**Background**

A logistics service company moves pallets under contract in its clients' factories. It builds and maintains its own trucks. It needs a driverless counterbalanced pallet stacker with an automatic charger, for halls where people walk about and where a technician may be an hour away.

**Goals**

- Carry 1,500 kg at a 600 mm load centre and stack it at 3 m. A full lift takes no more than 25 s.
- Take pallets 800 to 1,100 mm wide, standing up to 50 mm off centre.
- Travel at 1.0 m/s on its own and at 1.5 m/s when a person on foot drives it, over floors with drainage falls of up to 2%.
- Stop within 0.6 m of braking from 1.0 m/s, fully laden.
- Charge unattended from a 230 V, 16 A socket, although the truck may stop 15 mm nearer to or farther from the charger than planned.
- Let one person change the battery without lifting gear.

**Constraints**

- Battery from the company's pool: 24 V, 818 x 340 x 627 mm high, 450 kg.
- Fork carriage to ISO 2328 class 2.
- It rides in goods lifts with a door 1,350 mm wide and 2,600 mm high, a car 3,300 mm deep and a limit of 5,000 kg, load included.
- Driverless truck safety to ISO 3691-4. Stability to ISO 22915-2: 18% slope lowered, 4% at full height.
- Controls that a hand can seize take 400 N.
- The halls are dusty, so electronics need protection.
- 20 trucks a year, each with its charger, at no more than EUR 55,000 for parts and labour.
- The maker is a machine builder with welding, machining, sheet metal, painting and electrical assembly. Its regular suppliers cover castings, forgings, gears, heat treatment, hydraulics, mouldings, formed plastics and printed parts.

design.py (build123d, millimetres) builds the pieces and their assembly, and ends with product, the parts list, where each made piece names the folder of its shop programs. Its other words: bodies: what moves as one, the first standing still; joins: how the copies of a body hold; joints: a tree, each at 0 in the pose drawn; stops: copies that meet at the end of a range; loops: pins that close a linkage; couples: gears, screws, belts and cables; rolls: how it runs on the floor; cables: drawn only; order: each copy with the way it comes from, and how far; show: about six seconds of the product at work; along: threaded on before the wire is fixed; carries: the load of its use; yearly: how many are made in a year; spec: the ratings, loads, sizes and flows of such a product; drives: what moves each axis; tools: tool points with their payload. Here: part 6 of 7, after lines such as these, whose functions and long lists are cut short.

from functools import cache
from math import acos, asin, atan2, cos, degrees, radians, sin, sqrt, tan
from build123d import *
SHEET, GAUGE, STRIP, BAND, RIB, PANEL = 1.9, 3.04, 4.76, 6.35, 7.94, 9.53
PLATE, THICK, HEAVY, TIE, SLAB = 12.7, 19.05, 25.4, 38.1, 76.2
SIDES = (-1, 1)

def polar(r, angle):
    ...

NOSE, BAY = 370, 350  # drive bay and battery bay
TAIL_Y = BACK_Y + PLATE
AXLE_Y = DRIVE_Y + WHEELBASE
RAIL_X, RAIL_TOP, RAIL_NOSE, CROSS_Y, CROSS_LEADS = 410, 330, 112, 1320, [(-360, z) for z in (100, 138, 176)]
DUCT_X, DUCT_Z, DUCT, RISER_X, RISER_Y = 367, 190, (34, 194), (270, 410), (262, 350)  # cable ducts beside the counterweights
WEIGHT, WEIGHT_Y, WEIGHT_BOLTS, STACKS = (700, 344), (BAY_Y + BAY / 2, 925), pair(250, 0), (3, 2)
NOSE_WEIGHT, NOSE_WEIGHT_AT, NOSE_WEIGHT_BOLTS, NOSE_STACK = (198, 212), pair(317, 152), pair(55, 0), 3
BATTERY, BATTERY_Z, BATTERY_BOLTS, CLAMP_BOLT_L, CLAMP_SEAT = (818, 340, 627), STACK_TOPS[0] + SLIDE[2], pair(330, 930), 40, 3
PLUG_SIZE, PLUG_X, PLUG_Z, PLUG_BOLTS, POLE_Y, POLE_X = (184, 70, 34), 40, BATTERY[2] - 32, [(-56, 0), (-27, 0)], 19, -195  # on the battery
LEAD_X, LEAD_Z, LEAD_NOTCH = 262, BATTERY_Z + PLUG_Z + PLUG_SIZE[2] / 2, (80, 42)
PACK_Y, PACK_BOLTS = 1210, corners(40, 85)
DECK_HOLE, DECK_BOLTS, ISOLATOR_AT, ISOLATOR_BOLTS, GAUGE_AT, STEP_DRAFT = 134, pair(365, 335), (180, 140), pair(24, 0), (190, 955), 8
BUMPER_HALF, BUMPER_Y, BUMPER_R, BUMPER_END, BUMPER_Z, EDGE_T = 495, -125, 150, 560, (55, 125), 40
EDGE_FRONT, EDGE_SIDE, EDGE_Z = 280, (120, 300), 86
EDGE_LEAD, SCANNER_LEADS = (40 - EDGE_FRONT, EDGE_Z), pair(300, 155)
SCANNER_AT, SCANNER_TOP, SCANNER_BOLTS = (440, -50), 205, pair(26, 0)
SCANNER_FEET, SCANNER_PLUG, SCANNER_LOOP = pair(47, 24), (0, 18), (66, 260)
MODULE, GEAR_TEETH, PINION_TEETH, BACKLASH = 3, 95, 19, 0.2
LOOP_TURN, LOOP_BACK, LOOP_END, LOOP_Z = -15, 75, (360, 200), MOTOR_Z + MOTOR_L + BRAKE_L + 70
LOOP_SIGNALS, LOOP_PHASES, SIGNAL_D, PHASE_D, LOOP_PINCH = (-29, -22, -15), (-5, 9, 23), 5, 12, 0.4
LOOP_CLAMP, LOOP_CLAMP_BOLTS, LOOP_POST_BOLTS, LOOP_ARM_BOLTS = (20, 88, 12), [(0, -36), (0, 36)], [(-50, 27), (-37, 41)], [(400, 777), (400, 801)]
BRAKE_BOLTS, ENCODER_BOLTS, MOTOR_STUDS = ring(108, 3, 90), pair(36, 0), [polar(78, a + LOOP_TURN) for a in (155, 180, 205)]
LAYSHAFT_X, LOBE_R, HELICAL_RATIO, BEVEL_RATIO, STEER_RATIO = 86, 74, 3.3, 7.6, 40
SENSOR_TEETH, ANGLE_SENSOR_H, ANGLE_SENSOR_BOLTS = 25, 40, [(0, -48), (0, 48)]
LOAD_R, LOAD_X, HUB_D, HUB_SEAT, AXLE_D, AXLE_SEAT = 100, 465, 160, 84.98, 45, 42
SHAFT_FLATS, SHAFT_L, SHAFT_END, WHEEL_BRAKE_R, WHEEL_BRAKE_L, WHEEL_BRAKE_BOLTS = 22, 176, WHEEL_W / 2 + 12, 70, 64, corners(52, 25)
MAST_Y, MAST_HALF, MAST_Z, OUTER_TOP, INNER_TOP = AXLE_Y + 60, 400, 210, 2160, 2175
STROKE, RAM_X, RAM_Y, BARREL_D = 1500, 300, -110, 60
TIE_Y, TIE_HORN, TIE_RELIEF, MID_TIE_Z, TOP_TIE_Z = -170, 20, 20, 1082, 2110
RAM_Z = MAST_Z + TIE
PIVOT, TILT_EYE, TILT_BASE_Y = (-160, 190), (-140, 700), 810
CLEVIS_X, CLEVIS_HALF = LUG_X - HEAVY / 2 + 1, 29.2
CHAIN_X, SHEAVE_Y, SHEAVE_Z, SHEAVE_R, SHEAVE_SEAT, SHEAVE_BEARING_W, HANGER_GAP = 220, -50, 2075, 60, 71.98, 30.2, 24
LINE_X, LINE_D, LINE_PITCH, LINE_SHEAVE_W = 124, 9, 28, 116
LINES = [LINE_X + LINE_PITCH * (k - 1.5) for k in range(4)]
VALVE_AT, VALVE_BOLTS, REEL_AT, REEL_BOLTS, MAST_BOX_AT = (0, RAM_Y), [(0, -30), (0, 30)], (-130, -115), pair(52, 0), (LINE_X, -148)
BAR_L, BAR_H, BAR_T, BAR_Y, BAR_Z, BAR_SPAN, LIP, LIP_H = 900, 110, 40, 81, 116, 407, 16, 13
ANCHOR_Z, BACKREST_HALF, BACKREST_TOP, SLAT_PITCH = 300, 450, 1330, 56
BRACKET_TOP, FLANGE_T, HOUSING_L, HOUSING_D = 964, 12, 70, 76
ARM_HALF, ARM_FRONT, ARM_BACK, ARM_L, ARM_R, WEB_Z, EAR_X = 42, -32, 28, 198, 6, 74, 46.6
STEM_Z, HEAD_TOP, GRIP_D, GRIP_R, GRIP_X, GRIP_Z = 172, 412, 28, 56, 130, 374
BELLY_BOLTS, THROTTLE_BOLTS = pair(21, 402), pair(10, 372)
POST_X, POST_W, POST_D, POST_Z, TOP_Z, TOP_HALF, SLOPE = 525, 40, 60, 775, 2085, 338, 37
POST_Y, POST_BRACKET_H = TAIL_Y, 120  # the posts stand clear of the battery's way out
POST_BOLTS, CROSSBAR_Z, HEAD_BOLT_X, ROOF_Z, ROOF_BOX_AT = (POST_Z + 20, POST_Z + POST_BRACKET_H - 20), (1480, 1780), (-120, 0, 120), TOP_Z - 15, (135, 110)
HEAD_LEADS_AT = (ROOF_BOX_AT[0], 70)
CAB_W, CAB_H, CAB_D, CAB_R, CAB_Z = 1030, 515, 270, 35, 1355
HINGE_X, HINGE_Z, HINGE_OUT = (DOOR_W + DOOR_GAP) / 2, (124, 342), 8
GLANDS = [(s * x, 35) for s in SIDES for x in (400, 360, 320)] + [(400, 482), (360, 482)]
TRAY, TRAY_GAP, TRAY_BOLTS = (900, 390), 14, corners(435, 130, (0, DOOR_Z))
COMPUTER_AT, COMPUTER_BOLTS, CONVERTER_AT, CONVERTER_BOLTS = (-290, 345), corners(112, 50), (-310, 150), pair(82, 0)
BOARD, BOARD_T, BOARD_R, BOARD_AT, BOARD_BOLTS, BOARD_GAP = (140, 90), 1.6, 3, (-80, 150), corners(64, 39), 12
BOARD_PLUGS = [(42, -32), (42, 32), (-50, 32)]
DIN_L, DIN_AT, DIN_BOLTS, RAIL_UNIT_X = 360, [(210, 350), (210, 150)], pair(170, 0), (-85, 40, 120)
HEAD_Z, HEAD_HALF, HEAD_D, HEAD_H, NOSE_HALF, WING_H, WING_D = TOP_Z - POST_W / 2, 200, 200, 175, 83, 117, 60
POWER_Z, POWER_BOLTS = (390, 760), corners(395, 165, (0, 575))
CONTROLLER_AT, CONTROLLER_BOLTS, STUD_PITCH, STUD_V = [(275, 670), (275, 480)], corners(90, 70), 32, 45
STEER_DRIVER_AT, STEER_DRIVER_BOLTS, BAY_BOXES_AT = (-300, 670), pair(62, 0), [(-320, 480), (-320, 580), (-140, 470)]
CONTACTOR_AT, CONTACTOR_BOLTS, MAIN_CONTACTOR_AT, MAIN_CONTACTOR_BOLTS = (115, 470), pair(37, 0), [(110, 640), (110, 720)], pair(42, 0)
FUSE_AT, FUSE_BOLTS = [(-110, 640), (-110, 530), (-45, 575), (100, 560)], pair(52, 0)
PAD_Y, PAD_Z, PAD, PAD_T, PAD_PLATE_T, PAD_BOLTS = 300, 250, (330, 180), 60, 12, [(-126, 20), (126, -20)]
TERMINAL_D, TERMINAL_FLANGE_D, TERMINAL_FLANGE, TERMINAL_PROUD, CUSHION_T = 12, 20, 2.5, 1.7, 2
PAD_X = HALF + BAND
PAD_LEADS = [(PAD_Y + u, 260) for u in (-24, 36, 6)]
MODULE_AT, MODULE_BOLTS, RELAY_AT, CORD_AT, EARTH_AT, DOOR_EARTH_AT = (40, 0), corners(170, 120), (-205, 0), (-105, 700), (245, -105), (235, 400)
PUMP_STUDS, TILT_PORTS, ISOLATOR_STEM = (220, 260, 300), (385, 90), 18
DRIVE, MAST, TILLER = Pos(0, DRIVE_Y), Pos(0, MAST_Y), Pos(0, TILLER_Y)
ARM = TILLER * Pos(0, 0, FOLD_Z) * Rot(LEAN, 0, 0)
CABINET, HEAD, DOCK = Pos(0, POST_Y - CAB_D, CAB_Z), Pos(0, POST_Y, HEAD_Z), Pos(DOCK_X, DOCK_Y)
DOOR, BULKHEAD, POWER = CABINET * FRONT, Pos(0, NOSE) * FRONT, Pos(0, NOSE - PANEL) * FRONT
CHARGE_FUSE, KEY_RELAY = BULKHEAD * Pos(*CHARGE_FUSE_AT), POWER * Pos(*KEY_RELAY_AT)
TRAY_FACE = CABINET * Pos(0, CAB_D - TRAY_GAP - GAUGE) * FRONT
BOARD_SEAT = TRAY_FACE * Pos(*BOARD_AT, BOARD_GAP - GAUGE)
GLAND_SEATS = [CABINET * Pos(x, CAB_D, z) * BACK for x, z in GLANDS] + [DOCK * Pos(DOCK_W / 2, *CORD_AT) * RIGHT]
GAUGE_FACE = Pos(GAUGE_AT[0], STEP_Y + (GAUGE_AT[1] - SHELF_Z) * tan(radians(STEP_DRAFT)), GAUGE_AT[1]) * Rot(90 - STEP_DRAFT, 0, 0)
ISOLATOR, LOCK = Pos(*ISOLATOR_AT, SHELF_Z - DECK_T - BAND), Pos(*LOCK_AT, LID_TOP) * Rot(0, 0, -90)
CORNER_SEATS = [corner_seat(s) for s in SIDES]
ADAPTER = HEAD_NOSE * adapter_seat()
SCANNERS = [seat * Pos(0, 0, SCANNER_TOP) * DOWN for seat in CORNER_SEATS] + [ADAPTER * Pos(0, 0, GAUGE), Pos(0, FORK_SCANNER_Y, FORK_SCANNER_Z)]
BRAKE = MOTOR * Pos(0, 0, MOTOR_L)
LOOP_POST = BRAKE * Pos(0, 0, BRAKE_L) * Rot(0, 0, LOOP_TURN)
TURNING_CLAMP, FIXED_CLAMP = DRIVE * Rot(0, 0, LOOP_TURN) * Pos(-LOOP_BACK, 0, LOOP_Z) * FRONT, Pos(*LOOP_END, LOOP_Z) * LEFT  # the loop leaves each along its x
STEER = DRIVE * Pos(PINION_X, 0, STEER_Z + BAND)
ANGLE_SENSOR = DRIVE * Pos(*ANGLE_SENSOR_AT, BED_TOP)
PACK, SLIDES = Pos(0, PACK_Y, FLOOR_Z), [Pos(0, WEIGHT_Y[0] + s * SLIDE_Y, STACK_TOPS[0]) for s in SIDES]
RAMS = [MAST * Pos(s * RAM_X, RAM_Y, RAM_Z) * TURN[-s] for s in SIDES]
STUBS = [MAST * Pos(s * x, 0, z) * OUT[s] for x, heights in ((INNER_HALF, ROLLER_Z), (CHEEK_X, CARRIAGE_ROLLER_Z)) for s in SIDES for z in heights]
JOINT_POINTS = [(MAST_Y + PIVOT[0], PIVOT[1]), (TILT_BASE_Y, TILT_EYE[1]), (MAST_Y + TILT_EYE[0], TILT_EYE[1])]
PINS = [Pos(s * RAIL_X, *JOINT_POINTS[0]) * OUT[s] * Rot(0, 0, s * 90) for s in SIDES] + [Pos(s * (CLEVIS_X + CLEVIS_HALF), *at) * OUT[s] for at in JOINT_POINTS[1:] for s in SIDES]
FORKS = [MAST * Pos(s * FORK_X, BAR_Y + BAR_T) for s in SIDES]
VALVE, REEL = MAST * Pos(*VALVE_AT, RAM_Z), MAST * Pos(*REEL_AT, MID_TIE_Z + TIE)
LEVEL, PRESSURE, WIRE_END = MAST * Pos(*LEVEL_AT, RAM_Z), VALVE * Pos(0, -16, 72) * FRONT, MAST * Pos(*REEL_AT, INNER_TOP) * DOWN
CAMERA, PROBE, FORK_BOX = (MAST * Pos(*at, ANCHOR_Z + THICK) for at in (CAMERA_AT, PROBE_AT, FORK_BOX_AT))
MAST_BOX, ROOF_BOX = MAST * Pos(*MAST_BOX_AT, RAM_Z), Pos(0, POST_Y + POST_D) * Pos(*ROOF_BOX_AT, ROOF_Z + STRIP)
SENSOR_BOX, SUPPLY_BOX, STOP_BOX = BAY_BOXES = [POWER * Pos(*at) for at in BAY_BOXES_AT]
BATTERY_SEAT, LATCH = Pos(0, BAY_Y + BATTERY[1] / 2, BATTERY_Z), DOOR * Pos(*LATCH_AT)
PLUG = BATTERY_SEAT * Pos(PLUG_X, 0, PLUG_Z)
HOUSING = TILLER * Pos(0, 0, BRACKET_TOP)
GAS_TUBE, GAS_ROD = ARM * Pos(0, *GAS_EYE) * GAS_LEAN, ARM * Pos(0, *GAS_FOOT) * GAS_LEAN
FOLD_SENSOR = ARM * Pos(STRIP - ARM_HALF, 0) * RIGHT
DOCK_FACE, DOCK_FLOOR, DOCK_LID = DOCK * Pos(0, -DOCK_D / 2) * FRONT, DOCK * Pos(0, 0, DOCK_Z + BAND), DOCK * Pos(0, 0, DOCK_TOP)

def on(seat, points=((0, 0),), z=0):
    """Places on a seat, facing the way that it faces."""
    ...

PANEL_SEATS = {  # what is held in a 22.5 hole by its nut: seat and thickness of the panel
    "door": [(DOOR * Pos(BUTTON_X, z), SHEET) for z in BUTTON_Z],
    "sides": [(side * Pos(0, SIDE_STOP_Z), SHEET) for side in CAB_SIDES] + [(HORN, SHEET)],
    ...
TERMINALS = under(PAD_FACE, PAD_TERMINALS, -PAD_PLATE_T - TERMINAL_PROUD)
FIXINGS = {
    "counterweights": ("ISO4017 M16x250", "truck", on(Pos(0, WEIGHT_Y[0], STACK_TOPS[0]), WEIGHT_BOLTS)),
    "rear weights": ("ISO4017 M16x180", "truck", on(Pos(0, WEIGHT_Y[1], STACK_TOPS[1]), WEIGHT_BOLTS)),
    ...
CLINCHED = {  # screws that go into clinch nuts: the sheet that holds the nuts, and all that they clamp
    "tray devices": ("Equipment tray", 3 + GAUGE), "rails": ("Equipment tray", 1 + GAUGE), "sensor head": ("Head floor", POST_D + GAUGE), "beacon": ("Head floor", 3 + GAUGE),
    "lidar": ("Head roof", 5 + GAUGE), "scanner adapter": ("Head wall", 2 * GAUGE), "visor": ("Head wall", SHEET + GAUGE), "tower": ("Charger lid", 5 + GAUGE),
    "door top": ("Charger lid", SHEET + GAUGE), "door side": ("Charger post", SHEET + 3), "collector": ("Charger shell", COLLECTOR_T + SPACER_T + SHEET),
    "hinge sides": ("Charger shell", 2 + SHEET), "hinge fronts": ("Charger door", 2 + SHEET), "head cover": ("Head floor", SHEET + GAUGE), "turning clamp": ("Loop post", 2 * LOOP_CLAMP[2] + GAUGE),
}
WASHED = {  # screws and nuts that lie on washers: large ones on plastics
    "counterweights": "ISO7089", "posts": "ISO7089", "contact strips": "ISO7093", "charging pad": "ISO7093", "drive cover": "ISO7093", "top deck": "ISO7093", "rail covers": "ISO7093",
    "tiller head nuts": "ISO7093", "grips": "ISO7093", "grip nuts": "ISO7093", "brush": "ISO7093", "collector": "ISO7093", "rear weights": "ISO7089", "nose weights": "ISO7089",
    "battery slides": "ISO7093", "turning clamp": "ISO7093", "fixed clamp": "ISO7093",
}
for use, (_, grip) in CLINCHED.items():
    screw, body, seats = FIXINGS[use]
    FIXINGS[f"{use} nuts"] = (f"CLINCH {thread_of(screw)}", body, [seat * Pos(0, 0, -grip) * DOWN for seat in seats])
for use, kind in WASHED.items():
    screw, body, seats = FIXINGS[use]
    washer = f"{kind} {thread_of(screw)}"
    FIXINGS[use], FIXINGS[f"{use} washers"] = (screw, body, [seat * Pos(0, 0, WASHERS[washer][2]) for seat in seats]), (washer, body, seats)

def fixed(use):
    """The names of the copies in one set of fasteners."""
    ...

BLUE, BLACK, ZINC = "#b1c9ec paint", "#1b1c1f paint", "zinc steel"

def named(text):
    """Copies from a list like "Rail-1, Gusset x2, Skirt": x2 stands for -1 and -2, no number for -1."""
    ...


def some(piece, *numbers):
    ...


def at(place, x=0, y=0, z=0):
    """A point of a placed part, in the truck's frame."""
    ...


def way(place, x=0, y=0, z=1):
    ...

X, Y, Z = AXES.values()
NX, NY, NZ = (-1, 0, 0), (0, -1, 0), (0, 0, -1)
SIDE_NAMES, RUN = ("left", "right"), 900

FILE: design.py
couples = [
    {"follows": "layshaft", "drive": "traction", "ratio": BEVEL_RATIO, "between": ["Gearbox layshaft-1", "Gearbox output-1"], "unit": True},
    {"follows": "traction rotor", "drive": "layshaft", "ratio": -HELICAL_RATIO, "between": ["Gearbox input-1", "Gearbox layshaft-1"], "unit": True},
    {"follows": "steering pinion", "drive": "steering", "ratio": -GEAR_TEETH / PINION_TEETH, "between": ["Steering pinion-1", "Ring gear-1"]},
    {"follows": "steering rotor", "drive": "steering pinion", "ratio": STEER_RATIO, "between": ["Steering rotor-1", "Steering output-1"], "unit": True},
    {"follows": "sensor pinion", "drive": "steering", "ratio": -GEAR_TEETH / SENSOR_TEETH, "between": ["Sensor pinion-1", "Ring gear-1"]},
    {"follows": "carriage", "drive": "lift", "ratio": 1, "cable": True},
]


def put(copies, direction=None, travel=None):
    step = {"put": named(copies) if isinstance(copies, str) and copies[0] != "@" else [copies] if isinstance(copies, str) else copies}
    return [step | ({"from": direction, "travel": travel} if direction else {})]


def both(piece, travel, first=1, outward=True):
    """A left and a right copy, each from its own side."""
    return put(some(piece, first), NX if outward else X, travel) + put(some(piece, first + 1), X if outward else NX, travel)


def each(copies, places, travel, sense=1):
    """Copies that come in along the z axis of their places; those that come the same way share a step."""
    steps = {}
    for copy, place in zip(named(copies) if isinstance(copies, str) else copies, places, strict=True):
        steps.setdefault(way(place, z=sense), []).append(copy)
    return [step for direction, group in steps.items() for step in put(group, direction, travel)]


def fasten(*uses, extra=6):
    steps = []
    for use in uses:
        standard, _, places = FIXINGS[use]
        steps += each(fixed(f"{use} washers"), places, 10) if use in WASHED else []
        length = float(standard.split("x")[1]) if "x" in standard else 70 if "M16" in standard else 0 if "CLINCH" in standard else 32
        steps += each(fixed(use), places, length + extra, -1 if standard.startswith(("STANDOFF", "STUD")) else 1)
    return steps


def with_nuts(sheet):
    """A sheet, and the clinch nuts that are pressed into it."""
    return put(sheet) + fasten(*[f"{use} nuts" for use, (holder, _) in CLINCHED.items() if holder == sheet])


def panel_nuts(where, first):
    seats = [seat for seat, _ in PANEL_SEATS[where]]
    return each(some("Panel nut", *range(first, first + len(seats))), seats, 46, -1)


def rollers(*numbers):
    places = [STUBS[k - 1] for k in numbers]
    return each(some("Mast roller", *numbers), places, 40) + each(some("Roller shim", *numbers), places, 20) + each(some("Thrust pad", *numbers), places, 20)


def group(name, steps, direction, travel):
    return [{"group": name, "steps": steps}] + put("@" + name, direction, travel)


def load_wheel(k):
    out, inner, outer = (NX, X)[k - 1], 2 * k - 1, 2 * k
    bearing = lambda n: some("Wheel bearing inner", n) + some("Wheel bearing outer", n)
    steps = put(some("Wheel hub", k)) + put(some("Load tyre", k), out, 110) + put(bearing(inner), (X, NX)[k - 1], 35) + put(some("Axle spacer", k), out, 80) + put(bearing(outer), out, 35)
    side, shaft = SIDE_NAMES[k - 1], put(some("Axle cap", k)) + put(some("Brake shaft", k), (X, NX)[k - 1], 20)
    return group(f"{side} load wheel", steps, out, 120) + put(some("Axle nut", k), out, 20) + group(f"{side} brake shaft", shaft, out, SHAFT_L) + fasten(f"{side} cap")


def sheave(k):
    out = (NX, X)[k - 1]
    steps = put(some("Chain sheave", k)) + put(some("Sheave bearing inner", k) + some("Sheave bearing outer", k), out, 45)
    steps += put(some("Sheave spacer", 2 * k - 1), out, 15) + put(some("Sheave spacer", 2 * k), (X, NX)[k - 1], 15)
    return group(f"{SIDE_NAMES[k - 1]} chain sheave", steps, NZ, 120)


chassis_steps = [
    *put("Bay floor"), *put("Front bulkhead", NY, 50), *put("Rear bulkhead", Y, 50), *put("Side sill", NX, 50), *put("Side plate", X, 50), *put("Drive plate", NY, 50), *put("Gusset x2", NY, 330),
    *put("Rear floor", Y, 50), *put("Cross plate", Y, 50), *both("Rail", 50), *both("Stub axle", 50), *put("Tilt lug x2, Post bracket x2, Scanner shelf", Y, 50), *both("Tilt stay", 50),
    *put("Deck bracket x2, Cover strip x2, Isolator bracket", NY, 60),
    *put("Cover hoop x2", NY, 340), *put("Skirt", NY, 520), *put("Duct liner x2", NY, 20), *put("Duct liner-3, Duct liner-4", Y, 20), *both("Pivot bush", 30, 3),
    *put("Notch liner", Z, 50), *put("Cross grommet x3", Y, 25), *[step for copy in named(f"Counterweight x{sum(STACKS)}") for step in put([copy], Z, 950)], *fasten("counterweights", "rear weights"),
    *[step for k in range(NOSE_STACK) for step in put(some("Nose weight", 2 * k + 1, 2 * k + 2), NZ, 250)], *fasten("nose weights"),
    *put("Battery slide x2", Z, 700), *fasten("battery slides"), *load_wheel(1), *load_wheel(2),
]
drive_steps = [
    {"put": named("Resin chock"), "in_place": "poured"},
    *group("steering bed", put("Steering bed") + fasten("steering dowels", "steering stops"), Z, 80), {"put": fixed("steering bed"), "path": [(0, 0, 70), (0, -400, 0)]},
    *group("power panel", put("Power plate") + put("Motor controller x2, Steering driver, Contactor, Main contactor x2, Main fuse, Auxiliary fuse, Steering fuse, Pump fuse, Key relay", NY, 20)
           + put(some("Junction box", 4, 5, 6), NY, 20) + fasten("controllers", "steering driver", "contactors", "fuses", "key relay", "bay box"), NY, 380),
    *fasten("power plate"), *put("Slewing outer ring, Slewing inner ring", Z, 60), *fasten("slewing ring", extra=25),
    *group("wheel gearbox", put("Gearbox case, Gearbox input, Gearbox layshaft, Gearbox output") + group("rim and tyre", put("Drive rim") + put("Drive tyre", X, 110), NX, 110) + fasten("drive wheel"), NZ, 320),
    {"put": ["Ring gear-1"], "path": [(0, 0, 15), (0, -400, 0)]}, *fasten("ring gear"), *put("Traction stator, Traction rotor", Z, 110), *fasten("traction motor"), *put("Brake body, Brake disc", Z, 80), *fasten("brake"),
    *put("Wheel encoder", Z, 30), *fasten("wheel encoder"),
    {"group": "steering drive", "steps": put("Steering bracket") + put("Steering reducer, Steering output, Steering stator, Steering rotor, Steering encoder", Z, 60) + fasten("steering motor")
     + put("Steering pinion", NZ, 60) + put("Pinion washer", NZ, 20) + fasten("pinion")},
    {"put": ["@steering drive"], "path": [(0, 0, 60), (-45, 0, 0), (0, -420, 0)]}, *fasten("steering bracket", extra=25),
    {"put": named("Angle sensor, Sensor pinion"), "path": [(0, 0, 30), (20, 0, 0), (0, -400, 0)]}, {"put": fixed("angle sensor"), "path": [(0, 0, 70), (400, 0, 0)]},
    *group("loop post", with_nuts("Loop post"), Z, 20), *fasten("loop post"), *put("Loop clamp-1", way(TURNING_CLAMP), 20), *put("Loop clamp-2", way(TURNING_CLAMP), 20), *fasten("turning clamp"),
    *put("Loop arm, Charge fuse", NY, 30), *fasten("loop arm", "charge fuse"), *put("Loop clamp-3", NX, 20), *put("Loop clamp-4", NX, 20), *fasten("fixed clamp"),
    *put("Valve manifold, Pump motor, Gear pump, Oil tank", Z, 280), *fasten("power pack"), *put("Ballast cover, Pump cover", Z, 60), *fasten("rail covers"),
]
arm_steps = [
    *put("Tiller arm"), *both("Fold bush", 15), *put("Fold sensor", way(ARM, 0, 1, 0), 50), *fasten("fold sensor"),
    *put("Gas spring tube, Gas spring rod", way(ARM, 0, 1, 0), 70), *fasten("gas spring eye"), *put("Arm back", way(ARM, 0, 1, 0), 65),
    *group("tiller head", put("Tiller head") + put("Switch housing", way(ARM), 30) + both("Grip", 70) + fasten("grips", "grip nuts") + put("Belly switch", way(ARM), 30) + fasten("belly switch")
           + put("Throttle", way(ARM, 0, -1, 0), 30) + fasten("throttle"), way(ARM), 45), *fasten("tiller head", "tiller head nuts"),
]
tiller_steps = [
    *group("tiller mount", put("Tiller bracket") + put("Tiller housing", Z, 80) + fasten("tiller housing", "tiller stops") + put("Tiller bearing inner-1, Tiller bearing outer-1", Z, 30)
           + put("Tiller bearing inner-2, Tiller bearing outer-2", NZ, 30), Z, 200),
    {"put": fixed("tiller bracket"), "path": [(0, -30, 0), (-50, 0, -60), (0, -400, 0)]},
    *group("deck", put("Top deck") + put("Battery gauge", way(GAUGE_FACE), 35) + panel_nuts("gauge", 7), Z, 200), *fasten("top deck"),
    *put("Isolator", NZ, 120), *put("Isolator plate", Z, 60), *fasten("isolator"), *put("Isolator knob", Z, 20),
    *group("tiller", put("Tiller base") + put("Tiller spindle", NZ, 60) + put("Tiller ear x2, Spring lug", Z, 20) + fasten("tiller striker") + group("tiller arm", arm_steps, way(GAS_ROD), 110)
           + fasten("fold pin", "fold stop", "gas spring foot"), Z, 140),
    *put("Spindle nut", NZ, 40), *put("Tiller sensor", NZ, 40), *fasten("tiller sensor", extra=45),
]
carriage_steps = [
    *put("Anchor plate"), *both("Carriage cheek", 30), *put("Carriage bar x2", Y, 30), *each(some("Roller stub", 5, 6, 7, 8), STUBS[4:], 20), *rollers(5, 6, 7, 8), *fasten("carriage rollers"),
    *put("Pallet camera, Load sensor, Junction box", Z, 20), *fasten("carriage fittings"),
    *group("carriage anchor left", put("Chain anchor-3") + put(fixed("carriage anchor seats")[:1], NZ, 105), Z, 95),
    *group("carriage anchor right", put("Chain anchor-4") + put(fixed("carriage anchor seats")[1:], NZ, 105), Z, 95), *fasten("carriage anchors"),
]
inner_mast_steps = [
    *put("Mast head"), *put("Sheave hanger x5", NZ, 20), *put("Inner channel x2", NZ, 20), *put("Inner brace x2", NY, 30), *each("Roller stub x4", STUBS[:4], 20), *rollers(1, 2, 3, 4), *fasten("inner rollers"),
    *sheave(2), *put("Line sheave", NZ, 120), *put("Long sheave pin", NX, 210), *put(fixed("sheave pins")[1:], NX, 26), *sheave(1), *put("Short sheave pin", X, 80), *put(fixed("sheave pins")[:1], X, 26),
    *group("fork carriage", carriage_steps, NZ, 520), *put("Carriage stop x2", NZ, 100), *fasten("carriage stops"), *put("Wire anchor", NZ, 20),
]
mast_steps = [
    *put("Middle tie"), *put("Outer channel x2", Y, 100), *put("Top tie", NY, 100), *put("Mast cheek x2", NY, 30), *put("Foot tie", NY, 130), *both("Pivot bush", 30), *both("Pivot bush", 30, 5),
    *put("Lift barrel x2, Lift rod x2", Z, 1950), *fasten("lift barrels"), *put("Flow valve, Height encoder, Tilt sensor, Junction box-2", Z, 20), *fasten("mast fittings", extra=100), *fasten("mast box"),
    *put("Pressure sensor", NY, 20), *put("Tie grommet x4", Z, 50),
    *group("mast anchor left", put("Chain anchor-1") + put(fixed("mast anchor seats")[:1], NZ, 105), Z, 95),
    *group("mast anchor right", put("Chain anchor-2") + put(fixed("mast anchor seats")[1:], NZ, 105), Z, 95), *fasten("mast anchors"),
    *group("inner mast", inner_mast_steps, Z, 2100), *fasten("lift rods"),
    *put("Fork-1, Tip sensor-1", NX, 270), *put("Fork-2, Tip sensor-2", X, 270), *put("Fork latch x2", Z, 55), *put("Backrest", Z, BAR_SPAN), *fasten("backrest"),
]
bumper_steps = [
    *put("Bumper deck"), *put("Bumper band", NY, 700), *put("Plinth", Z, 20), *put("Plinth grommet x2", NY, 15), *put("Safety edge", NY, 700), *fasten("safety edge"),
    *put("Scanner bracket x2", Z, 20), *fasten("scanner brackets"),
    *[step for k in (1, 2) for step in put(some("Safety scanner", k) + some("Scanner collar", k), way(CORNER_SEATS[k - 1], 0, -1, 0), 100)], *fasten("corner scanners"),
]
tray_steps = [
    *with_nuts("Equipment tray"), *fasten("board standoffs"), *put("Computer, Converter, Stop board, DIN rail x2", NY, 20), *fasten("tray devices", "rails", "board"),
    *put("Safety controller, Terminal strip", X, 360), *put("Network switch", X, 200), *put("Wireless client", X, 100),
]
door_steps = [
    *put("Cabinet door"), *put("Touchscreen, Screen glass", NY, 45), *put("Latch handle, Latch spindle", NY, 45), *fasten("door fittings"),
    *put("Key switch, Push button-1, Stop button", NY, 55), *panel_nuts("door", 1), *put("Door leaf x2, Frame leaf x2", NY, 20), *fasten("door leaves"),
]
cabinet_steps = [
    *put("Cabinet hood"), *put("Cabinet floor", NZ, 20), *put("Cabinet rail x2", Y, 20),
    *group("cabinet front", put("Cabinet front") + put("Door stop x2", Y, 20) + put("Door ledge x2", Y, 40), NY, 70), *put("Door seal", NY, 40),
    *put("Dome lamp x2", NZ, 20), *fasten("dome lamps"), *put("Camera stand, Obstacle camera", Z, 20), *fasten("obstacle camera"), *put("Aerial", Z, 30), *panel_nuts("aerial", 11),
    *[step for k, out in ((1, NX), (2, X)) for step in put([f"{piece}-{k}" for piece in ("Signal bar", "Red lamp", "Amber lamp", "Green lamp")], out, 20) + put(some("Side stop", k) + some("Side stop cap", k), out, 30)],
    *fasten("signal bars", extra=50), *put("Horn", X, 35), *panel_nuts("sides", 4), *group("door", door_steps, NY, 60), *fasten("frame leaves", extra=CAB_D),
    *put("Latch cam", Y, 20), *fasten("latch cam"),
    *group("cabinet back", put("Cabinet back") + fasten("tray standoffs") + put("Gland x8", Y, 20) + put("Gland nut x8", NY, 20) + group("tray", tray_steps, NY, 20) + fasten("tray"), Y, 130),
    *fasten("cabinet back"),
]
head_steps = [
    *with_nuts("Head floor"), *group("head wall", with_nuts("Head wall"), NY, 210), *group("head roof", with_nuts("Head roof"), Z, 20), *put("Head grommet", Y, 15), *put("Nose grommet", NY, 15),
    *put("Lidar base, Lidar window", Z, 20), *put("Beacon", NZ, 20), *fasten("lidar", "beacon"),
    *group("nose scanner", put("Scanner adapter") + put("Safety scanner-3, Scanner collar-3", NY, 20) + fasten("nose scanner"), NY, 20), *fasten("scanner adapter"), *put("Visor", way(ADAPTER), 100), *fasten("visor"),
    *put("Head cover", Y, 20), *fasten("head cover"),
]
charger_steps = [
    *put("Charger base"), *put("Earth lug", Z, 20), *put("Toothed washer", Z, 10), *fasten("earth"), *group("charger shell", with_nuts("Charger shell"), Y, 510),
    *group("charger post", with_nuts("Charger post"), NY, 30), *group("charger lid", with_nuts("Charger lid"), Z, 40),
    *[step for k in range(4) for step in group(f"foot {k + 1}", put(some("Levelling foot", k + 1)) + put(fixed("foot seats")[k:k + 1], Z, 55), NZ, 45)], *fasten("feet"),
    *put("Eye bolt x2", Z, 25), *fasten("eye bolts"), *put("Push button-2, Push button-3", Z, 55), *panel_nuts("charger", 9), *put("Aerial-2", Z, 30), *put("Dock sensor, Dock reflector", NX, 30), *panel_nuts("dock fittings", 12),
    *put("Tower pole, Tower green lamp, Tower lamp", Z, 20), *fasten("tower"), *put("Mains plug", X, 20),
    *put("Gland-9", X, 20), *put("Gland nut-9", NX, 20), *put("Contactor-2", Z, 20), *put("Charger module", NY, 420), *fasten("charger module"),
    *put("Charger grommet x3", NX, 15), *put("Collector spacer", NX, 20),
    *group("collector", put("Collector plate") + put("Collector, Collector shoe x2, Pilot pin", NX, 20) + fasten("brush"), NX, 20), *fasten("collector"),
    *group("charger door", with_nuts("Charger door") + fasten("earth stud") + put("Earth lug-2", Y, 15) + put("Toothed washer-2", Y, 15) + fasten("earth nut")
           + put("Fan", Y, 20) + fasten("fan") + put("Charger hinge x2", NY, 30) + fasten("hinge fronts"), NY, 40), *fasten("door top", "door side", "hinge sides"),
]
order = [
    *chassis_steps, *drive_steps, *tiller_steps, *put("Safety scanner-4, Scanner collar-4", Z, 20), *fasten("fork scanner"),
    *group("mast", mast_steps, Y, 260), *both("Pivot pin", 65), *fasten("mast pivots"),
    *[{"put": some("Tilt barrel", k) + some("Tilt rod", k), "path": [(0, 0, 270), (s * 250, 0, 0)]} for k, s in enumerate(SIDES, 1)],
    *both("Pivot pin", 65, 3), *both("Pivot pin", 65, 5), *fasten("left tilt base", "right tilt base", "left tilt eye", "right tilt eye"),
    *each("Grease nipple x6", PINS, 15), *put("Wheel brake-1, Wheel brake discs-1", X, 45), *put("Wheel brake-2, Wheel brake discs-2", NX, 45), *fasten("wheel brakes"),
    *both("Wheel guard", 160), *fasten("wheel guards"),
    *group("bumper", bumper_steps, NZ, 230), *[{"put": some("Plinth shim", k), "path": [(0, 0, -45), (s * 40, 0, 0)]} for k, s in enumerate(SIDES, 1)], *fasten("bumper"),
    *put("Skirt grommet x3", X, 15), *put("Pad frame", X, 20),
    *group("contact plate", put("Pad plate") + put("Contact strip x2, Pilot strip", X, 20) + put("Terminal cushion x6", NX, 10) + put("Terminal bush x6", NX, 20) + fasten("contact strips"), X, 20),
    *fasten("charging pad"),
    *group("portal", put("Top bar") + put("Roof", Y, 20) + put("Rafter x2", NY, 70) + put("Post x2", NY, 70) + put("Post sleeve x4, Head sleeve x3", NY, 70)
           + put("Crossbar x2", NY, 30), NY, 70), *fasten("posts"),
    *group("sensor head", head_steps, NY, 30), *fasten("sensor head"), *put("Junction box-3", Z, 20), *fasten("roof box"),
    *group("cabinet", cabinet_steps, NY, 30), *fasten("cabinet"),
    *put("Drive cover", NY, 380), *fasten("drive cover"),
    # The battery slides in and out at the left side, with the portal, the cabinet and the drive cover in place.
    *group("battery", put("Battery") + put("Battery plug", Z, 40) + fasten("battery plug"), NX, 900),
    *[step for s, side, bolt, nut in zip(SIDES, SIDE_NAMES, fixed("battery"), fixed("battery locks"))
      for step in ({"group": f"{side} clamp", "steps": put([bolt]) + put([nut], NY, 40)}, {"put": [f"@{side} clamp"], "path": [(0, 120, 0), (s * 300, 0, 0)]})],
    *put("Battery door", NX, 30), *fasten("battery door"),
    *group("lid", put("Battery lid") + put("Lid lock, Lock cylinder", Z, 45) + panel_nuts("lock", 8) + put("Lock cam", NZ, 20) + fasten("lock cam"), Z, 60), *fasten("battery lid"),
    *group("charger", charger_steps, X, 100),
]


# Cables are tied to the frame every 200 and end in crimped lugs or keyed plugs; ties, lugs and plugs are not drawn
BEND = 3.6  # bend radius in diameters
PLUS, MINUS, PHASE, SIGNAL, NETWORK, EARTH, HOSE = "#b3261e rubber", "black rubber", "#d9731a rubber", "#55585e rubber", "#5b3a8c rubber", "#5aa832 rubber", "black rubber"


def port(place, x=0, y=0, z=0, facing=Z):
    """Where a cable leaves a part, and which way."""
    return Vector(at(place, x, y, z)), Vector(way(place, *facing))


def leave(terminal, straight=0):
    point, direction = terminal
    return [point, point + direction * straight] if straight else [point]


def reach(terminal, straight=0):
    return leave(terminal, straight)[::-1]


def rounded(body, points, r):
    """Points and directions along a run whose corners are bent to a radius."""
    path = [Vector(p) for p in points]
    ways = [(b - a).normalized() for a, b in zip(path, path[1:])]
    marks = [(path[0], ways[0])]
    for corner, before, after in zip(path[1:], ways, ways[1:]):
        half = radians(before.get_angle(after)) / 2
        if half > 0.01:
            crown = corner + (after - before).normalized() * (r / cos(half) - r)
            marks += [(corner - before * r * tan(half), before), (crown, (before + after).normalized()), (corner + after * r * tan(half), after)]
    marks.append((path[-1], ways[-1]))
    kept = [mark for mark, following in zip(marks, marks[1:]) if (mark[0] - following[0]).length > 0.5] + marks[-1:]
    return [[body, [round(v, 2) for v in point], [round(v, 4) for v in direction]] for point, direction in kept]


def cable(d, finish, *runs, r=None):
    """Each run is a body and the corners that are tied to it; between two runs the cable hangs free."""
    return {"d": d, "finish": finish, "through": [mark for body, *points in runs for mark in rounded(body, points, r or BEND * d)]}


def wire(d, finish, *points, body="truck"):
    return cable(d, finish, (body, *points))


def over_sheave(d, finish, x, mast_points, carriage_z):
    """From the mast up over a sheave of the inner mast, and down to the carriage."""
    rear, front, top = MAST_Y + SHEAVE_Y - SHEAVE_R, MAST_Y + SHEAVE_Y + SHEAVE_R, SHEAVE_Z + SHEAVE_R
    return cable(d, finish, ("mast", *[(x, *p) for p in mast_points], (x, rear, MID_TIE_Z + TIE + 90)),
                 ("inner mast", (x, rear, SHEAVE_Z), (x, rear, top), (x, front, top), (x, front, SHEAVE_Z)), ("carriage", (x, front, carriage_z + 40), (x, front, carriage_z)), r=SHEAVE_R)


TRACTION, PUMP = on(POWER, CONTROLLER_AT)
FIRST_RELAY, SECOND_RELAY, CHARGE_RELAY, DOCK_RELAY = on(POWER, [*MAIN_CONTACTOR_AT, CONTACTOR_AT]) + on(DOCK_FLOOR, [RELAY_AT])
MAIN_FUSE, AUX_FUSE, STEER_FUSE, PUMP_FUSE = on(POWER, FUSE_AT)
DRIVER, MODULE_SEAT = POWER * Pos(*STEER_DRIVER_AT), DOCK_FLOOR * Pos(*MODULE_AT)
COMPUTER, CONVERTER, TOP_RAIL, STRIP_RAIL = on(TRAY_FACE, [COMPUTER_AT, CONVERTER_AT, *DIN_AT])
SAFETY, SWITCH, RADIO = on(TOP_RAIL, [(x, 0) for x in RAIL_UNIT_X])
BOARD_OUTPUTS, BOARD_LOOPS, BOARD_SUPPLY = (port(BOARD_SEAT, *seat, BOARD_T) for seat in BOARD_PLUGS)
B_PLUS, B_MINUS, U, V, W = range(-2, 3)
LUG_Y = NOSE - PANEL - 70  # the plane of the controllers' lugs


def stud(controller, k, facing=Z):
    """A controller's power stud; a lug leaves it sideways."""
    return port(controller, STUD_PITCH * k + 7 * facing[0], STUD_V + 7 * facing[1], 75 if facing == Z else 70, facing)


def post(place, u, high, facing=Z):
    """A stud of a fuse or a contactor."""
    return port(place, u + 5 * facing[0], 5 * facing[1], high if facing == Z else high - 6, facing)


def socket(controller, k, facing=Z):
    return port(controller, 14 * k - 8, *((-45, 78) if facing == Z else (-56, 71)), facing)


def driver_socket(k, row):
    return port(DRIVER, 20 * k - 30, 35 * row, 57)


def box_socket(box, k):
    """Sockets 0 to 3 are on a junction box's top, 4 to 7 on its side."""
    return port(box, LINE_PITCH * (k % 4 - 1.5), *((0, 50, Z) if k < 4 else (-25, 24, NY)))


def terminal(k, facing):
    """One of the 18 blocks of the terminal strip."""
    return port(STRIP_RAIL, 16 * (k - 8.5), 30 * facing[1], 48 if facing == Z else 30, facing)


def through_gland(k, inside, outside):
    return [at(GLAND_SEATS[k], z=-inside), at(GLAND_SEATS[k], z=outside)]


def to_gland(k, start, high):
    """From a device in the cabinet, so high over the tray, out through a gland to the back of the portal."""
    point, direction = start
    return [*leave(start, (Vector(at(TRAY_FACE, z=high)) - point).dot(direction)), *through_gland(k, high + TRAY_GAP + GAUGE, POST_D + 22)]


def trunk(k, start, high, z):
    """On down a post, inward over the tilt lug, and into the duct beside the counterweights at that height; glands 0 to 2 lead to the left, 3 to 5 to the right."""
    side, lane, y = SIDES[k // 3], k % 3, POST_Y + POST_D + 22
    x, duct_x, duct_y = side * (POST_X + 14 - 14 * lane), side * DUCT_X + 9 * (side > 0), TAIL_Y + 30 + 15 * lane
    over, inside = TILT_EYE[1] + 65 + 14 * lane, side * (325 - 14 * lane)
    return [*to_gland(k, start, high), (x, y, CAB_Z + 30 - 20 * lane), (x, y, over), (inside, y, over), (inside, y, 560), (duct_x, duct_y, 420), (duct_x, duct_y, z)]


def to_roof(k):
    """From a gland up behind the right rafter, and along the roof behind the top bar."""
    x, y, z = GLANDS[k][0], POST_Y + POST_D + 22, TOP_Z + 12 - 12 * (k % 2)
    return [(x, y, z - (x - TOP_HALF - 15) / tan(radians(SLOPE)) - 40), (TOP_HALF + 15, y, z), (HEAD_HALF, y, z), (ROOF_BOX_AT[0] + 30 - 50 * (k % 2), y, ROOF_Z + 100)]


def behind_motor(lane):
    """The loom that crosses the drive bay from right to left."""
    y, z = 307 - 9 * (lane // 2), 599 - 9 * (lane % 2)
    return [(170, y, z), (-110, y, z)]


def to_axle(k, start):
    """From a junction box in the drive bay along the left duct, and out through a grommet in the cross plate."""
    x, z = CROSS_LEADS[k]
    return [*start, (x, 300 + 15 * k, 300), (x, 300 + 15 * k, z + 15), (x, 1100, z + 15), (x, CROSS_Y - 40, z)]


def across_axle(k):
    x, z = CROSS_LEADS[k]
    return [(x, CROSS_Y + 40, z), (x + 150, CROSS_Y + 40, z)]


def brake_socket(side):
    return port(Pos(-side * CROSS_LEADS[0][0], AXLE_Y - WHEEL_BRAKE_R, LOAD_R), facing=NY)


def battery_lead(v):
    """From the loose half of the plug through the bulkhead's notch; the bend gives the slack to pull it."""
    start = port(PLUG, PLUG_SIZE[0] / 2, v, PLUG_SIZE[2] / 2, X)
    return [*leave(start, LEAD_X + v - start[0].X), (LEAD_X + v, LUG_Y, LEAD_Z)]


def interlock_lead(k):
    """Up the bulkhead between the battery's leads, and through the notch to an auxiliary contact of the plug."""
    end, y = port(PLUG, PLUG_SIZE[0] / 2, 0, PLUG_SIZE[2] / 2 + 8 * k, X), NOSE - 22 - 8 * k
    return [(LEAD_X, y, POWER_Z[1] + 8 - 8 * k), (LEAD_X, y, end[0].Z), (LEAD_X, end[0].Y - 35, end[0].Z), *reach(end, LEAD_X - 35 - end[0].X)]


def pad_lead(bush, hole):
    """From a terminal of the charging pad in through the skirt."""
    return [at(TERMINALS[bush], z=TERMINAL_FLANGE + 7), (PAD_X + PAD_T - 12, *PAD_LEADS[hole]), (390, *PAD_LEADS[hole])]


def scanner_loop(seat, z):
    """From a corner scanner's plug up over its bracket, and down behind the web to that height."""
    back, top = SCANNER_LOOP
    return [at(seat, *SCANNER_PLUG, SCANNER_TOP), at(seat, *SCANNER_PLUG, top), at(seat, 0, back, top), at(seat, 0, back, z)]


def past_wheel(lane):
    """Between the drive wheel and the left gusset, and up through the riser."""
    z, x = 95 + 10 * lane, -345 + 25 * lane
    return [(-180, 70, z), (-180, 275, z), (x, 275, z)]


def into_head(k, u, v):
    """From the roof's junction box in through the sensor head's grommet."""
    x, z = HEAD_LEADS_AT[0] + u, HEAD_LEADS_AT[1] + v
    return [*leave(box_socket(ROOF_BOX, k), 20), at(HEAD, x, 60, z), at(HEAD, x, -35, z)]


def door_lead(lane, finish, start, end, straight):
    """Along the door to the top of its hinge side; from there it hangs free down the hinge, and crosses to the tray."""
    x, rise, top = HINGE_X - 22 - 8 * lane, 340 + 8 * lane, 445 - 8 * lane
    return cable(5, finish, ("door", *leave(start, 60), at(DOOR, rise, start[0].Z - CAB_Z, -12), at(DOOR, rise, top, -12), at(DOOR, x, top, -12), at(DOOR, x, top - 20, -12)),
                 ("truck", at(DOOR, x - 20, 75, -140), at(DOOR, x - 20, 75, -170), *reach(end, straight)))


def steering_loop(d, finish, v, supply, load):
    """A lead at the height v in both clamps: its corners before the fixed one, and after the turning one."""
    mouth = LOOP_CLAMP[0] / 2
    return cable(d, finish, ("truck", *supply, at(FIXED_CLAMP, mouth, v)), ("drive unit", at(TURNING_CLAMP, mouth, v), *load))


def motor_lead(k):
    v, start, back = LOOP_PHASES[W - k], stud(TRACTION, k, Y), LOOP_CLAMP[0] / 2 + BEND * PHASE_D + 8 * (W - k)
    lug = post(BRAKE * Pos(*MOTOR_STUDS[k - U]) * Rot(0, 0, LOOP_TURN), 0, 20, NX)
    return steering_loop(PHASE_D, PHASE, v, [*leave(start, LOOP_Z + v - start[0].Z), at(FIXED_CLAMP, -36, v)], [at(TURNING_CLAMP, -back, v), *reach(lug, 47)])


def signal_lead(lane, supply, load):
    v, back = LOOP_SIGNALS[lane], -29 - 7 * lane
    return steering_loop(SIGNAL_D, SIGNAL, v, [*supply, at(FIXED_CLAMP, back, -145 - 12 * lane), at(FIXED_CLAMP, back, v)], [at(TURNING_CLAMP, -29, v), *load])


def encoder_output(side):
    """From behind the turning clamp, round its post, to a socket on the encoder's side."""
    return [at(LOOP_POST, -LOOP_BACK - 29, side * 32, 18), at(LOOP_POST, -70, side * 32, 18), at(LOOP_POST, *polar(29, 180 - side * 35), 18)]


def pump_lead(k, out, y, z, turn):
    x, lane = PUMP_STUDS[k - U], DUCT_X - 8
    return wire(12, PHASE, *leave(stud(PUMP, k), out), (lane, y, z), (lane, turn, z), *reach(port(PACK, x, -5, 188, NY), PACK_Y - 5 - turn - (0 if k == U else 25)))


def tilt_hose(side, k, rise, low):
    seat = port(Pos(side * CLEVIS_X, *JOINT_POINTS[1]), 0, TILT_PORTS[k], -44, NZ)
    below = lambda drop: seat[0] + seat[1] * drop
    return cable(12, HOSE, ("truck", *leave(port(PACK, side * (42, 14)[k], 0, 188), rise), below(low), below(60)), (f"{SIDE_NAMES[side > 0]} tilt barrel", *reach(seat, 20)))

# Rails
#   24 V power, 70 mm2 (355 A): battery, plug, 400 A isolator, 350 A main fuse, two 400 A main contactors in series, traction controller.
#     All three motors at their rated power draw 324 A; the controllers' limits (traction 350 A, pump 200 A, steering 50 A) allow 600 A for seconds.
#   24 V pump, 170 A, 35 mm2: from the second main contactor through the 200 A pump fuse to the pump controller.
#   24 V steering, 50 A, 10 mm2: from the second main contactor through the 60 A steering fuse to the steering driver.
#   24 V auxiliary, 18 A, 4 mm2: from the main fuse, ahead of the contactors, through the 25 A auxiliary fuse to the key relay's base. Its minus comes from the pump controller's stud.
#   24 V key, 18 A, 4 mm2: from the key relay's 50 A contact up the supply trunk to the terminal strip, for the converter and the stop board; and 3 A through the supply box
#     to the key inputs of all three controllers, which start up and precharge from it before the contactors close.
#     The supply trunk has screw terminals at both ends: 2 x 4 mm2 for the key rail and its minus, 2 x 1 mm2 for the key switch, which bears only the relay's 0.1 A coil.
#   24 V stabilised, 8 A: from the converter through the fused terminal strip to computer, safety controller, network, screen, lamps and sensors.
#   24 V charge, 100 A: charger module, its contactor, shoes, strips, charge contactor, 125 A charge fuse, the battery's side of the isolator, plug, battery.
#     So the isolator parts the truck from battery and charger alike.
#   230 V, 16 A: mains cord to the charger module, whose earth terminal is wired to a screw in the base and a stud on the door.
# Loads and inputs
#   Traction motor (three leads) and its encoder: traction controller.
#   Pump motor (three leads), pilot strip, and the minus of the lowering and tilt solenoids and of the charge contactor's coil: pump controller.
#   Steering motor and its encoder, tiller sensor, fold sensor, throttle and belly switch: steering driver. A CAN line links the three; the CAN trunk takes it to the computer.
#   By hand, the truck drives only with the tiller folded between 15 and 80 degrees; outside that arc the brakes fall in.
#   Corner scanners, fork side scanner, safety edge, steering angle sensor and the wheel encoder's second output: sensor box, sensor trunk, safety controller.
#   Tip sensors, load sensor and pallet camera: junction box on the carriage, a line each over the sheave. These, the height encoder, the tilt sensor and
#   the pressure sensor: junction box on the mast, mast trunk, safety controller. Head scanner and beacon: junction box on the roof, head trunk, safety controller.
#   Ethernet: computer, safety controller, wireless client with its aerial, screen, lidar and pallet camera each have their own lead to the network switch.
#   Fan, signal tower, buttons, aerial, dock sensor, pilot pin and contactor of the charger: charger module. Both charge contactors close only while the pilot pin is on its strip.
# Stop circuit
#   The three stop buttons are two-channel inputs of the safety controller, whose two outputs each hold in one relay of the stop board.
#   The stop trunk runs from the board to the stop box: the first relay feeds the first main contactor (0.5 A); both in series feed the three brakes (3.75 A)
#   and, by another core, the second main contactor, the charge contactor and the lowering and tilt solenoids (2.5 A). The contactors' mirror contacts return by the same trunk.
#   So either relay cuts all drives, shuts the valves, ends the charge and lets the brakes fall in, whatever the motor controllers do: these switch only the coils' minus.
#   The brakes' minus goes from the stop box to the traction controller, which sets them at every standstill; it cannot release them without the board.
#   The charge contactor's plus passes the auxiliary contacts of the battery plug, so that pulling the plug drops it too.
cables = [
    # battery, main circuit and charging
    *[wire(16, colour, at(BATTERY_SEAT, POLE_X + 15, v, LEAD_Z - BATTERY_Z), at(PLUG, -PLUG_SIZE[0] / 2, v, PLUG_SIZE[2] / 2)) for v, colour in ((POLE_Y, PLUS), (-POLE_Y, MINUS))],
    wire(16, PLUS, *battery_lead(POLE_Y), at(ISOLATOR, LEAD_X + POLE_Y - ISOLATOR_AT[0], LUG_Y - ISOLATOR_AT[1], -98), *reach(port(ISOLATOR, 21, 0, -98, X), 80)),
    wire(16, MINUS, *battery_lead(-POLE_Y), *reach(stud(TRACTION, B_MINUS, Y))),
    wire(16, PLUS, *leave(port(ISOLATOR, -16, 5, -98, Y), 180), *reach(post(MAIN_FUSE, -30, 42, Y), 172)),
    wire(16, PLUS, *leave(post(MAIN_FUSE, 30, 42, X), 70), *reach(post(FIRST_RELAY, -18, 104, NX))),
    wire(16, PLUS, *leave(post(FIRST_RELAY, 18, 104, Y)), *reach(post(SECOND_RELAY, -18, 104, NY))),
    wire(16, PLUS, *leave(post(SECOND_RELAY, 18, 104, X)), *reach(stud(TRACTION, B_PLUS, NX))),
    wire(12, PLUS, *leave(post(SECOND_RELAY, 18, 104), 45), *reach(post(PUMP_FUSE, 30, 42), 107)),
    wire(12, PLUS, *leave(post(PUMP_FUSE, -30, 42, NY), 60), *reach(stud(PUMP, B_PLUS, NX), 30)),
    wire(12, MINUS, *leave(stud(TRACTION, B_MINUS, NY)), *reach(stud(PUMP, B_MINUS, Y))),
    wire(12, PLUS, *pad_lead(2, 0), (395, 280, 370), (360, 170, 440), *reach(post(CHARGE_RELAY, -16, 100), 50)),
    wire(12, MINUS, *pad_lead(1, 1), (400, 320, 390), (400, 170, 500), *reach(stud(PUMP, B_MINUS), 85)),
    wire(4, SIGNAL, *pad_lead(5, 2), (375, 295, 350), *reach(socket(PUMP, 4, NY), 30)),
    wire(12, PLUS, *leave(post(CHARGE_FUSE, -30, 42, NY), 20), (168, 334, 740), (168, 334, 600), *reach(post(CHARGE_RELAY, 16, 100, Y), 40)),
    wire(12, PLUS, *leave(post(CHARGE_FUSE, 30, 42), 20), *reach(port(ISOLATOR, 16, 5, -98, Y), 115)),
    wire(4, SIGNAL, *leave(port(SECOND_RELAY, 30, 0, 12, X), 26), (166, 348, 768), *interlock_lead(0)),
    wire(4, SIGNAL, *leave(port(CHARGE_RELAY, 24, 0, 20, X), 46), (185, 340, 760), *interlock_lead(1)),
    # auxiliary and key rails
    wire(5, PLUS, *leave(post(MAIN_FUSE, 30, 42), 42), *reach(post(AUX_FUSE, 30, 42), 42)),
    wire(5, PLUS, *leave(post(AUX_FUSE, -30, 42, NX), 120), *reach(port(KEY_RELAY, 31, 0, 24, X), 25)),
    wire(5, MINUS, *leave(stud(PUMP, B_MINUS, NY), 20), (180, 290, 498), (160, 330, 505), (-40, 333, 505), (-230, 333, 505), *reach(port(KEY_RELAY, 31, -11, 24, X), 30)),
    wire(4, PLUS, *leave(port(KEY_RELAY, 31, 11, 24, X), 21), *reach(box_socket(SUPPLY_BOX, 6))),
    wire(4, MINUS, *leave(driver_socket(1, -1), 45), *reach(box_socket(SUPPLY_BOX, 1), 52)),
    wire(10, SIGNAL, *trunk(0, terminal(4, Z), 95, 265), (-DUCT_X, 305, 265), (-392, 300, 420), *reach(port(KEY_RELAY, -23, 0, 30), 45)),  # supply trunk
    wire(4, PLUS, *leave(socket(TRACTION, 2), 35), *behind_motor(1), (-270, 295, 600), *reach(box_socket(SUPPLY_BOX, 2), 20)),
    wire(4, PLUS, *leave(socket(PUMP, 2), 30), (185, 270, 425), (160, 335, 425), (-40, 345, 425), (-40, 345, 500), (-230, 345, 500), *reach(box_socket(SUPPLY_BOX, 7), 35)),
    wire(4, PLUS, *leave(port(DRIVER, 53, -35, 25, X), 25), (-222, 310, 560), *reach(box_socket(SUPPLY_BOX, 3), 30)),
    wire(4, SIGNAL, *leave(port(GAUGE_FACE, 0, 0, -26, NZ), 35), (100, 345, 940), (100, 345, 785), (-390, 335, 785), (-390, 285, 640), *reach(box_socket(SUPPLY_BOX, 0), 30)),
    # stop circuit: board to stop box, and from there to both main contactors, the three brakes, the valves and the traction controller
    wire(10, SIGNAL, *trunk(2, BOARD_OUTPUTS, 70, 235), (-DUCT_X, 325, 235), (-285, 325, 290), (-285, 336, 385), *reach(box_socket(STOP_BOX, 4), 60)),
    wire(5, SIGNAL, *leave(port(FIRST_RELAY, -30, 0, 12, NX), 48), (32, 348, 420), *reach(box_socket(STOP_BOX, 7), 25)),
    wire(5, SIGNAL, *leave(port(SECOND_RELAY, -30, 0, 22, NX), 56), (24, 340, 480), (-50, 300, 470), *reach(box_socket(STOP_BOX, 3), 30)),
    signal_lead(2, [*leave(box_socket(STOP_BOX, 0), 30), (-182, 289, 599), *behind_motor(4)[::-1], (200, 243, 596)], reach(port(LOOP_POST, -63, 0, -12, NX), 41)),
    wire(5, SIGNAL, *to_axle(0, [*leave(box_socket(STOP_BOX, 6), 80), (-300, 350, 365), (-345, 300, 365)]), *reach(brake_socket(-1))),
    wire(5, SIGNAL, *to_axle(1, [*leave(box_socket(STOP_BOX, 5), 72), (-310, 348, 373), (-360, 320, 373)]), *across_axle(1), *reach(brake_socket(1), 80)),
    wire(5, SIGNAL, *leave(socket(TRACTION, 3), 50), *behind_motor(3), (-154, 290, 590), *reach(box_socket(STOP_BOX, 1), 25)),
    wire(5, PLUS, *leave(box_socket(STOP_BOX, 2), 22), (-126, 300, 400), (-290, 300, 400), (-290, 300, 212), (-DUCT_X, 345, 212), (-DUCT_X, 1085, 212), (-340, 1112, 292),
         (-42, 1112, 292), *reach(port(PACK, -25, -58, 213, NY), 15)),
    wire(4, PLUS, at(PACK, -7, -40, 213), at(PACK, 7, -40, 213)),  # on from the lowering solenoid to the tilt solenoids
    wire(6, SIGNAL, *leave(BOARD_LOOPS, 60), *reach(port(SAFETY, -55, -48, 70, NY), 50)),
    # traction
    *[motor_lead(k) for k in (U, V, W)],
    signal_lead(0, leave(socket(TRACTION, 4), 35), encoder_output(-1)),
    signal_lead(1, [*leave(box_socket(SENSOR_BOX, 3), 35), (-200, 275, 590), *behind_motor(5)[::-1], (185, 230, 585), (300, 230, 613)], encoder_output(1)),
    wire(5, NETWORK, *leave(socket(PUMP, 0), 25), (260, 255, 525), *reach(socket(TRACTION, 1), 25)),
    # steering and tiller
    wire(6, PLUS, *leave(post(PUMP_FUSE, 30, 42, Y), 28), (40, 324, 593), *reach(post(STEER_FUSE, 30, 42, X), 20)),
    wire(6, PLUS, *leave(post(STEER_FUSE, -30, 42, NX), 30), (-135, 308, 575), (-190, 312, 575), (-195, 300, 705), *reach(driver_socket(3, 1), 50)),
    wire(6, MINUS, *leave(stud(TRACTION, B_MINUS), 35), (190, 275, 770), (70, 345, 770), (-170, 345, 770), (-240, 270, 760), *reach(driver_socket(2, 1), 45)),
    wire(5, NETWORK, *leave(socket(TRACTION, 0), 30), *behind_motor(0), (-185, 300, 605), *reach(driver_socket(3, -1), 30)),
    wire(8, PHASE, *leave(port(STEER, -52, 0, 192, NX), 100), *reach(driver_socket(0, -1), 70)),
    wire(5, SIGNAL, *leave(port(STEER, 0, 0, 248), 25), (-250, 200, 695), *reach(driver_socket(2, -1), 60)),
    wire(5, SIGNAL, *leave(port(ANGLE_SENSOR, 0, 20, 28, Y), 155), (-220, 355, 378), (-235, 345, 410), *reach(box_socket(SENSOR_BOX, 7), 40)),
    wire(5, SIGNAL, *leave(port(HOUSING, -26, 0, -HOUSING_L - 22, NX), 270), *reach(driver_socket(1, 1), 80)),
    cable(6, SIGNAL, ("truck", *leave(driver_socket(0, 1), 90), (-320, 230, 835), at(TILLER, z=832), at(TILLER, z=856)), ("tiller", at(TILLER, z=870), at(TILLER, z=1050), at(TILLER, 22, -18, 1075)),
          ("tiller arm", at(ARM, 32, -16, 45), at(ARM, 32, -16, 105), at(ARM, 0, -12, 150), at(ARM, 0, -12, 220), at(ARM, 0, 16, 300), at(ARM, 0, 16, HEAD_TOP - 20))),
    wire(4, SIGNAL, *leave(port(ARM, 0, ARM_FRONT, THROTTLE_BOLTS[0][1], Y), 27), at(ARM, 0, -5, HEAD_TOP - 20), body="tiller arm"),
    wire(3, SIGNAL, *leave(port(FOLD_SENSOR, 0, 29, 5, Y), 15), at(ARM, -32, -16, 70), at(ARM, -32, -16, 105), at(ARM, -7, -12, 150), at(ARM, -7, -12, 290), at(ARM, 0, 6, 340),
         at(ARM, 0, 6, HEAD_TOP - 20), body="tiller arm"),
    # pump, valves and hoses
    pump_lead(U, 60, 290, 230, 1120),
    pump_lead(V, 105, 305, 255, 1105),
    pump_lead(W, 70, 320, 270, 1115),
    wire(6, SIGNAL, *leave(socket(PUMP, 3, NY), 215), (DUCT_X - 8, 340, 210), (DUCT_X - 8, 1115, 210), (80, 1115, 215), *reach(port(PACK, 25, -58, 200, NY), 35)),
    wire(6, SIGNAL, *leave(socket(PUMP, 2, NY), 230), (DUCT_X - 8, 340, 195), (DUCT_X - 8, 1115, 195), (30, 1115, 200), *reach(port(PACK, -25, -58, 200, NY), 35)),
    wire(4, SIGNAL, *leave(port(CHARGE_RELAY, 0, -24, 30, NY), 35), (190, 290, 395), *reach(socket(PUMP, 0, NY), 25)),
    cable(14, HOSE, ("truck", *leave(port(PACK, 0, 46, 216), 85)), ("mast", *reach(port(VALVE, z=104), 28))),  # its arch takes up the tilt
    *[wire(12, ZINC, at(VALVE, s * 24, 0, 72), at(ram, BARREL_D / 2, 0, 72), body="mast") for s, ram in zip(SIDES, RAMS)],
    *[tilt_hose(s, k, rise, low) for s in SIDES for k, rise, low in ((0, 130, 190), (1, 190, 140))],
    # chains and lines of the mast
    *[over_sheave(15, "blackened steel", s * CHAIN_X, [(MAST_Y + SHEAVE_Y - SHEAVE_R, MID_TIE_Z + TIE + 70)], ANCHOR_Z + THICK + 70) for s in SIDES],
    *[over_sheave(LINE_D, MINUS, x, [(MAST_Y + MAST_BOX_AT[1], RAM_Z + 50), (MAST_Y + MAST_BOX_AT[1], 380), (MAST_Y + SHEAVE_Y - SHEAVE_R, 520)], ANCHOR_Z + THICK + 50) for x in LINES],
    cable(1, "steel", ("mast", *leave(port(REEL, z=110), 20)), ("inner mast", *reach(port(WIRE_END, z=20), 20))),
    wire(5, SIGNAL, *leave(port(REEL, 0, -30, 40, NY), 40), (-142, 1385, 450), *reach(port(LEVEL, -12, 0, 42), 50), body="mast"),
    wire(5, SIGNAL, *leave(port(LEVEL, 12, 0, 42), 25), (-60, 1368, 290), *reach(box_socket(MAST_BOX, 4), 28), body="mast"),
    wire(4, SIGNAL, *leave(port(PRESSURE, z=44), 25), *reach(box_socket(MAST_BOX, 5), 25), body="mast"),
    wire(5, NETWORK, *leave(port(CAMERA, 20, -20, 24, NY), 62), *reach(box_socket(FORK_BOX, 4), 22), body="carriage"),
    wire(4, SIGNAL, *leave(port(PROBE, -15, 0, 40, NX), 45), at(FORK_BOX, -114, -48, 40), *reach(box_socket(FORK_BOX, 5), 28), body="carriage"),
    *[wire(4, SIGNAL, *leave(port(fork, -s * 38, 0, 400, NY), 60), at(FORK_BOX, u, 50, 80), at(FORK_BOX, u, -50, 70), *reach(box_socket(FORK_BOX, k), 25), body="carriage")
      for s, fork, u, k in zip(SIDES, FORKS, (-130, 60), (6, 7))],
    # floor scanners and safety edge
    *[wire(5, SIGNAL, *scanner_loop(CORNER_SEATS[k], z), (x, -22, z), (x, 32, z), (s * 200, 32, z), *lane, *reach(box_socket(SENSOR_BOX, k + 1), 30))
      for k, (s, (x, z), lane) in enumerate(zip(SIDES, SCANNER_LEADS, (past_wheel(1), [(150, 18, 155), (-160, 18, 155), *past_wheel(2)])))],
    wire(5, SIGNAL, (EDGE_LEAD[0], BUMPER_Y, EDGE_Z), (EDGE_LEAD[0], -40, EDGE_Z), *past_wheel(0), *reach(box_socket(SENSOR_BOX, 0), 30)),
    wire(5, SIGNAL, *to_axle(2, leave(box_socket(SENSOR_BOX, 5), 40)), *across_axle(2), *reach(port(SCANNERS[3], 0, -38, 15, NY), 120)),
    # sensor, CAN, camera, mast, head and lidar trunks
    wire(10, SIGNAL, *trunk(1, port(SAFETY, -56, -25, 100), 140, 250), (-DUCT_X - 8, 400, 250), (-DUCT_X - 8, 336, 250), (-DUCT_X - 8, 336, 380), *reach(box_socket(SENSOR_BOX, 4), 20)),
    wire(6, NETWORK, *trunk(3, port(COMPUTER, 98, -50, 70), 115, 175), (DUCT_X + 9, 360, 175), *reach(socket(PUMP, 1, NY), 250)),
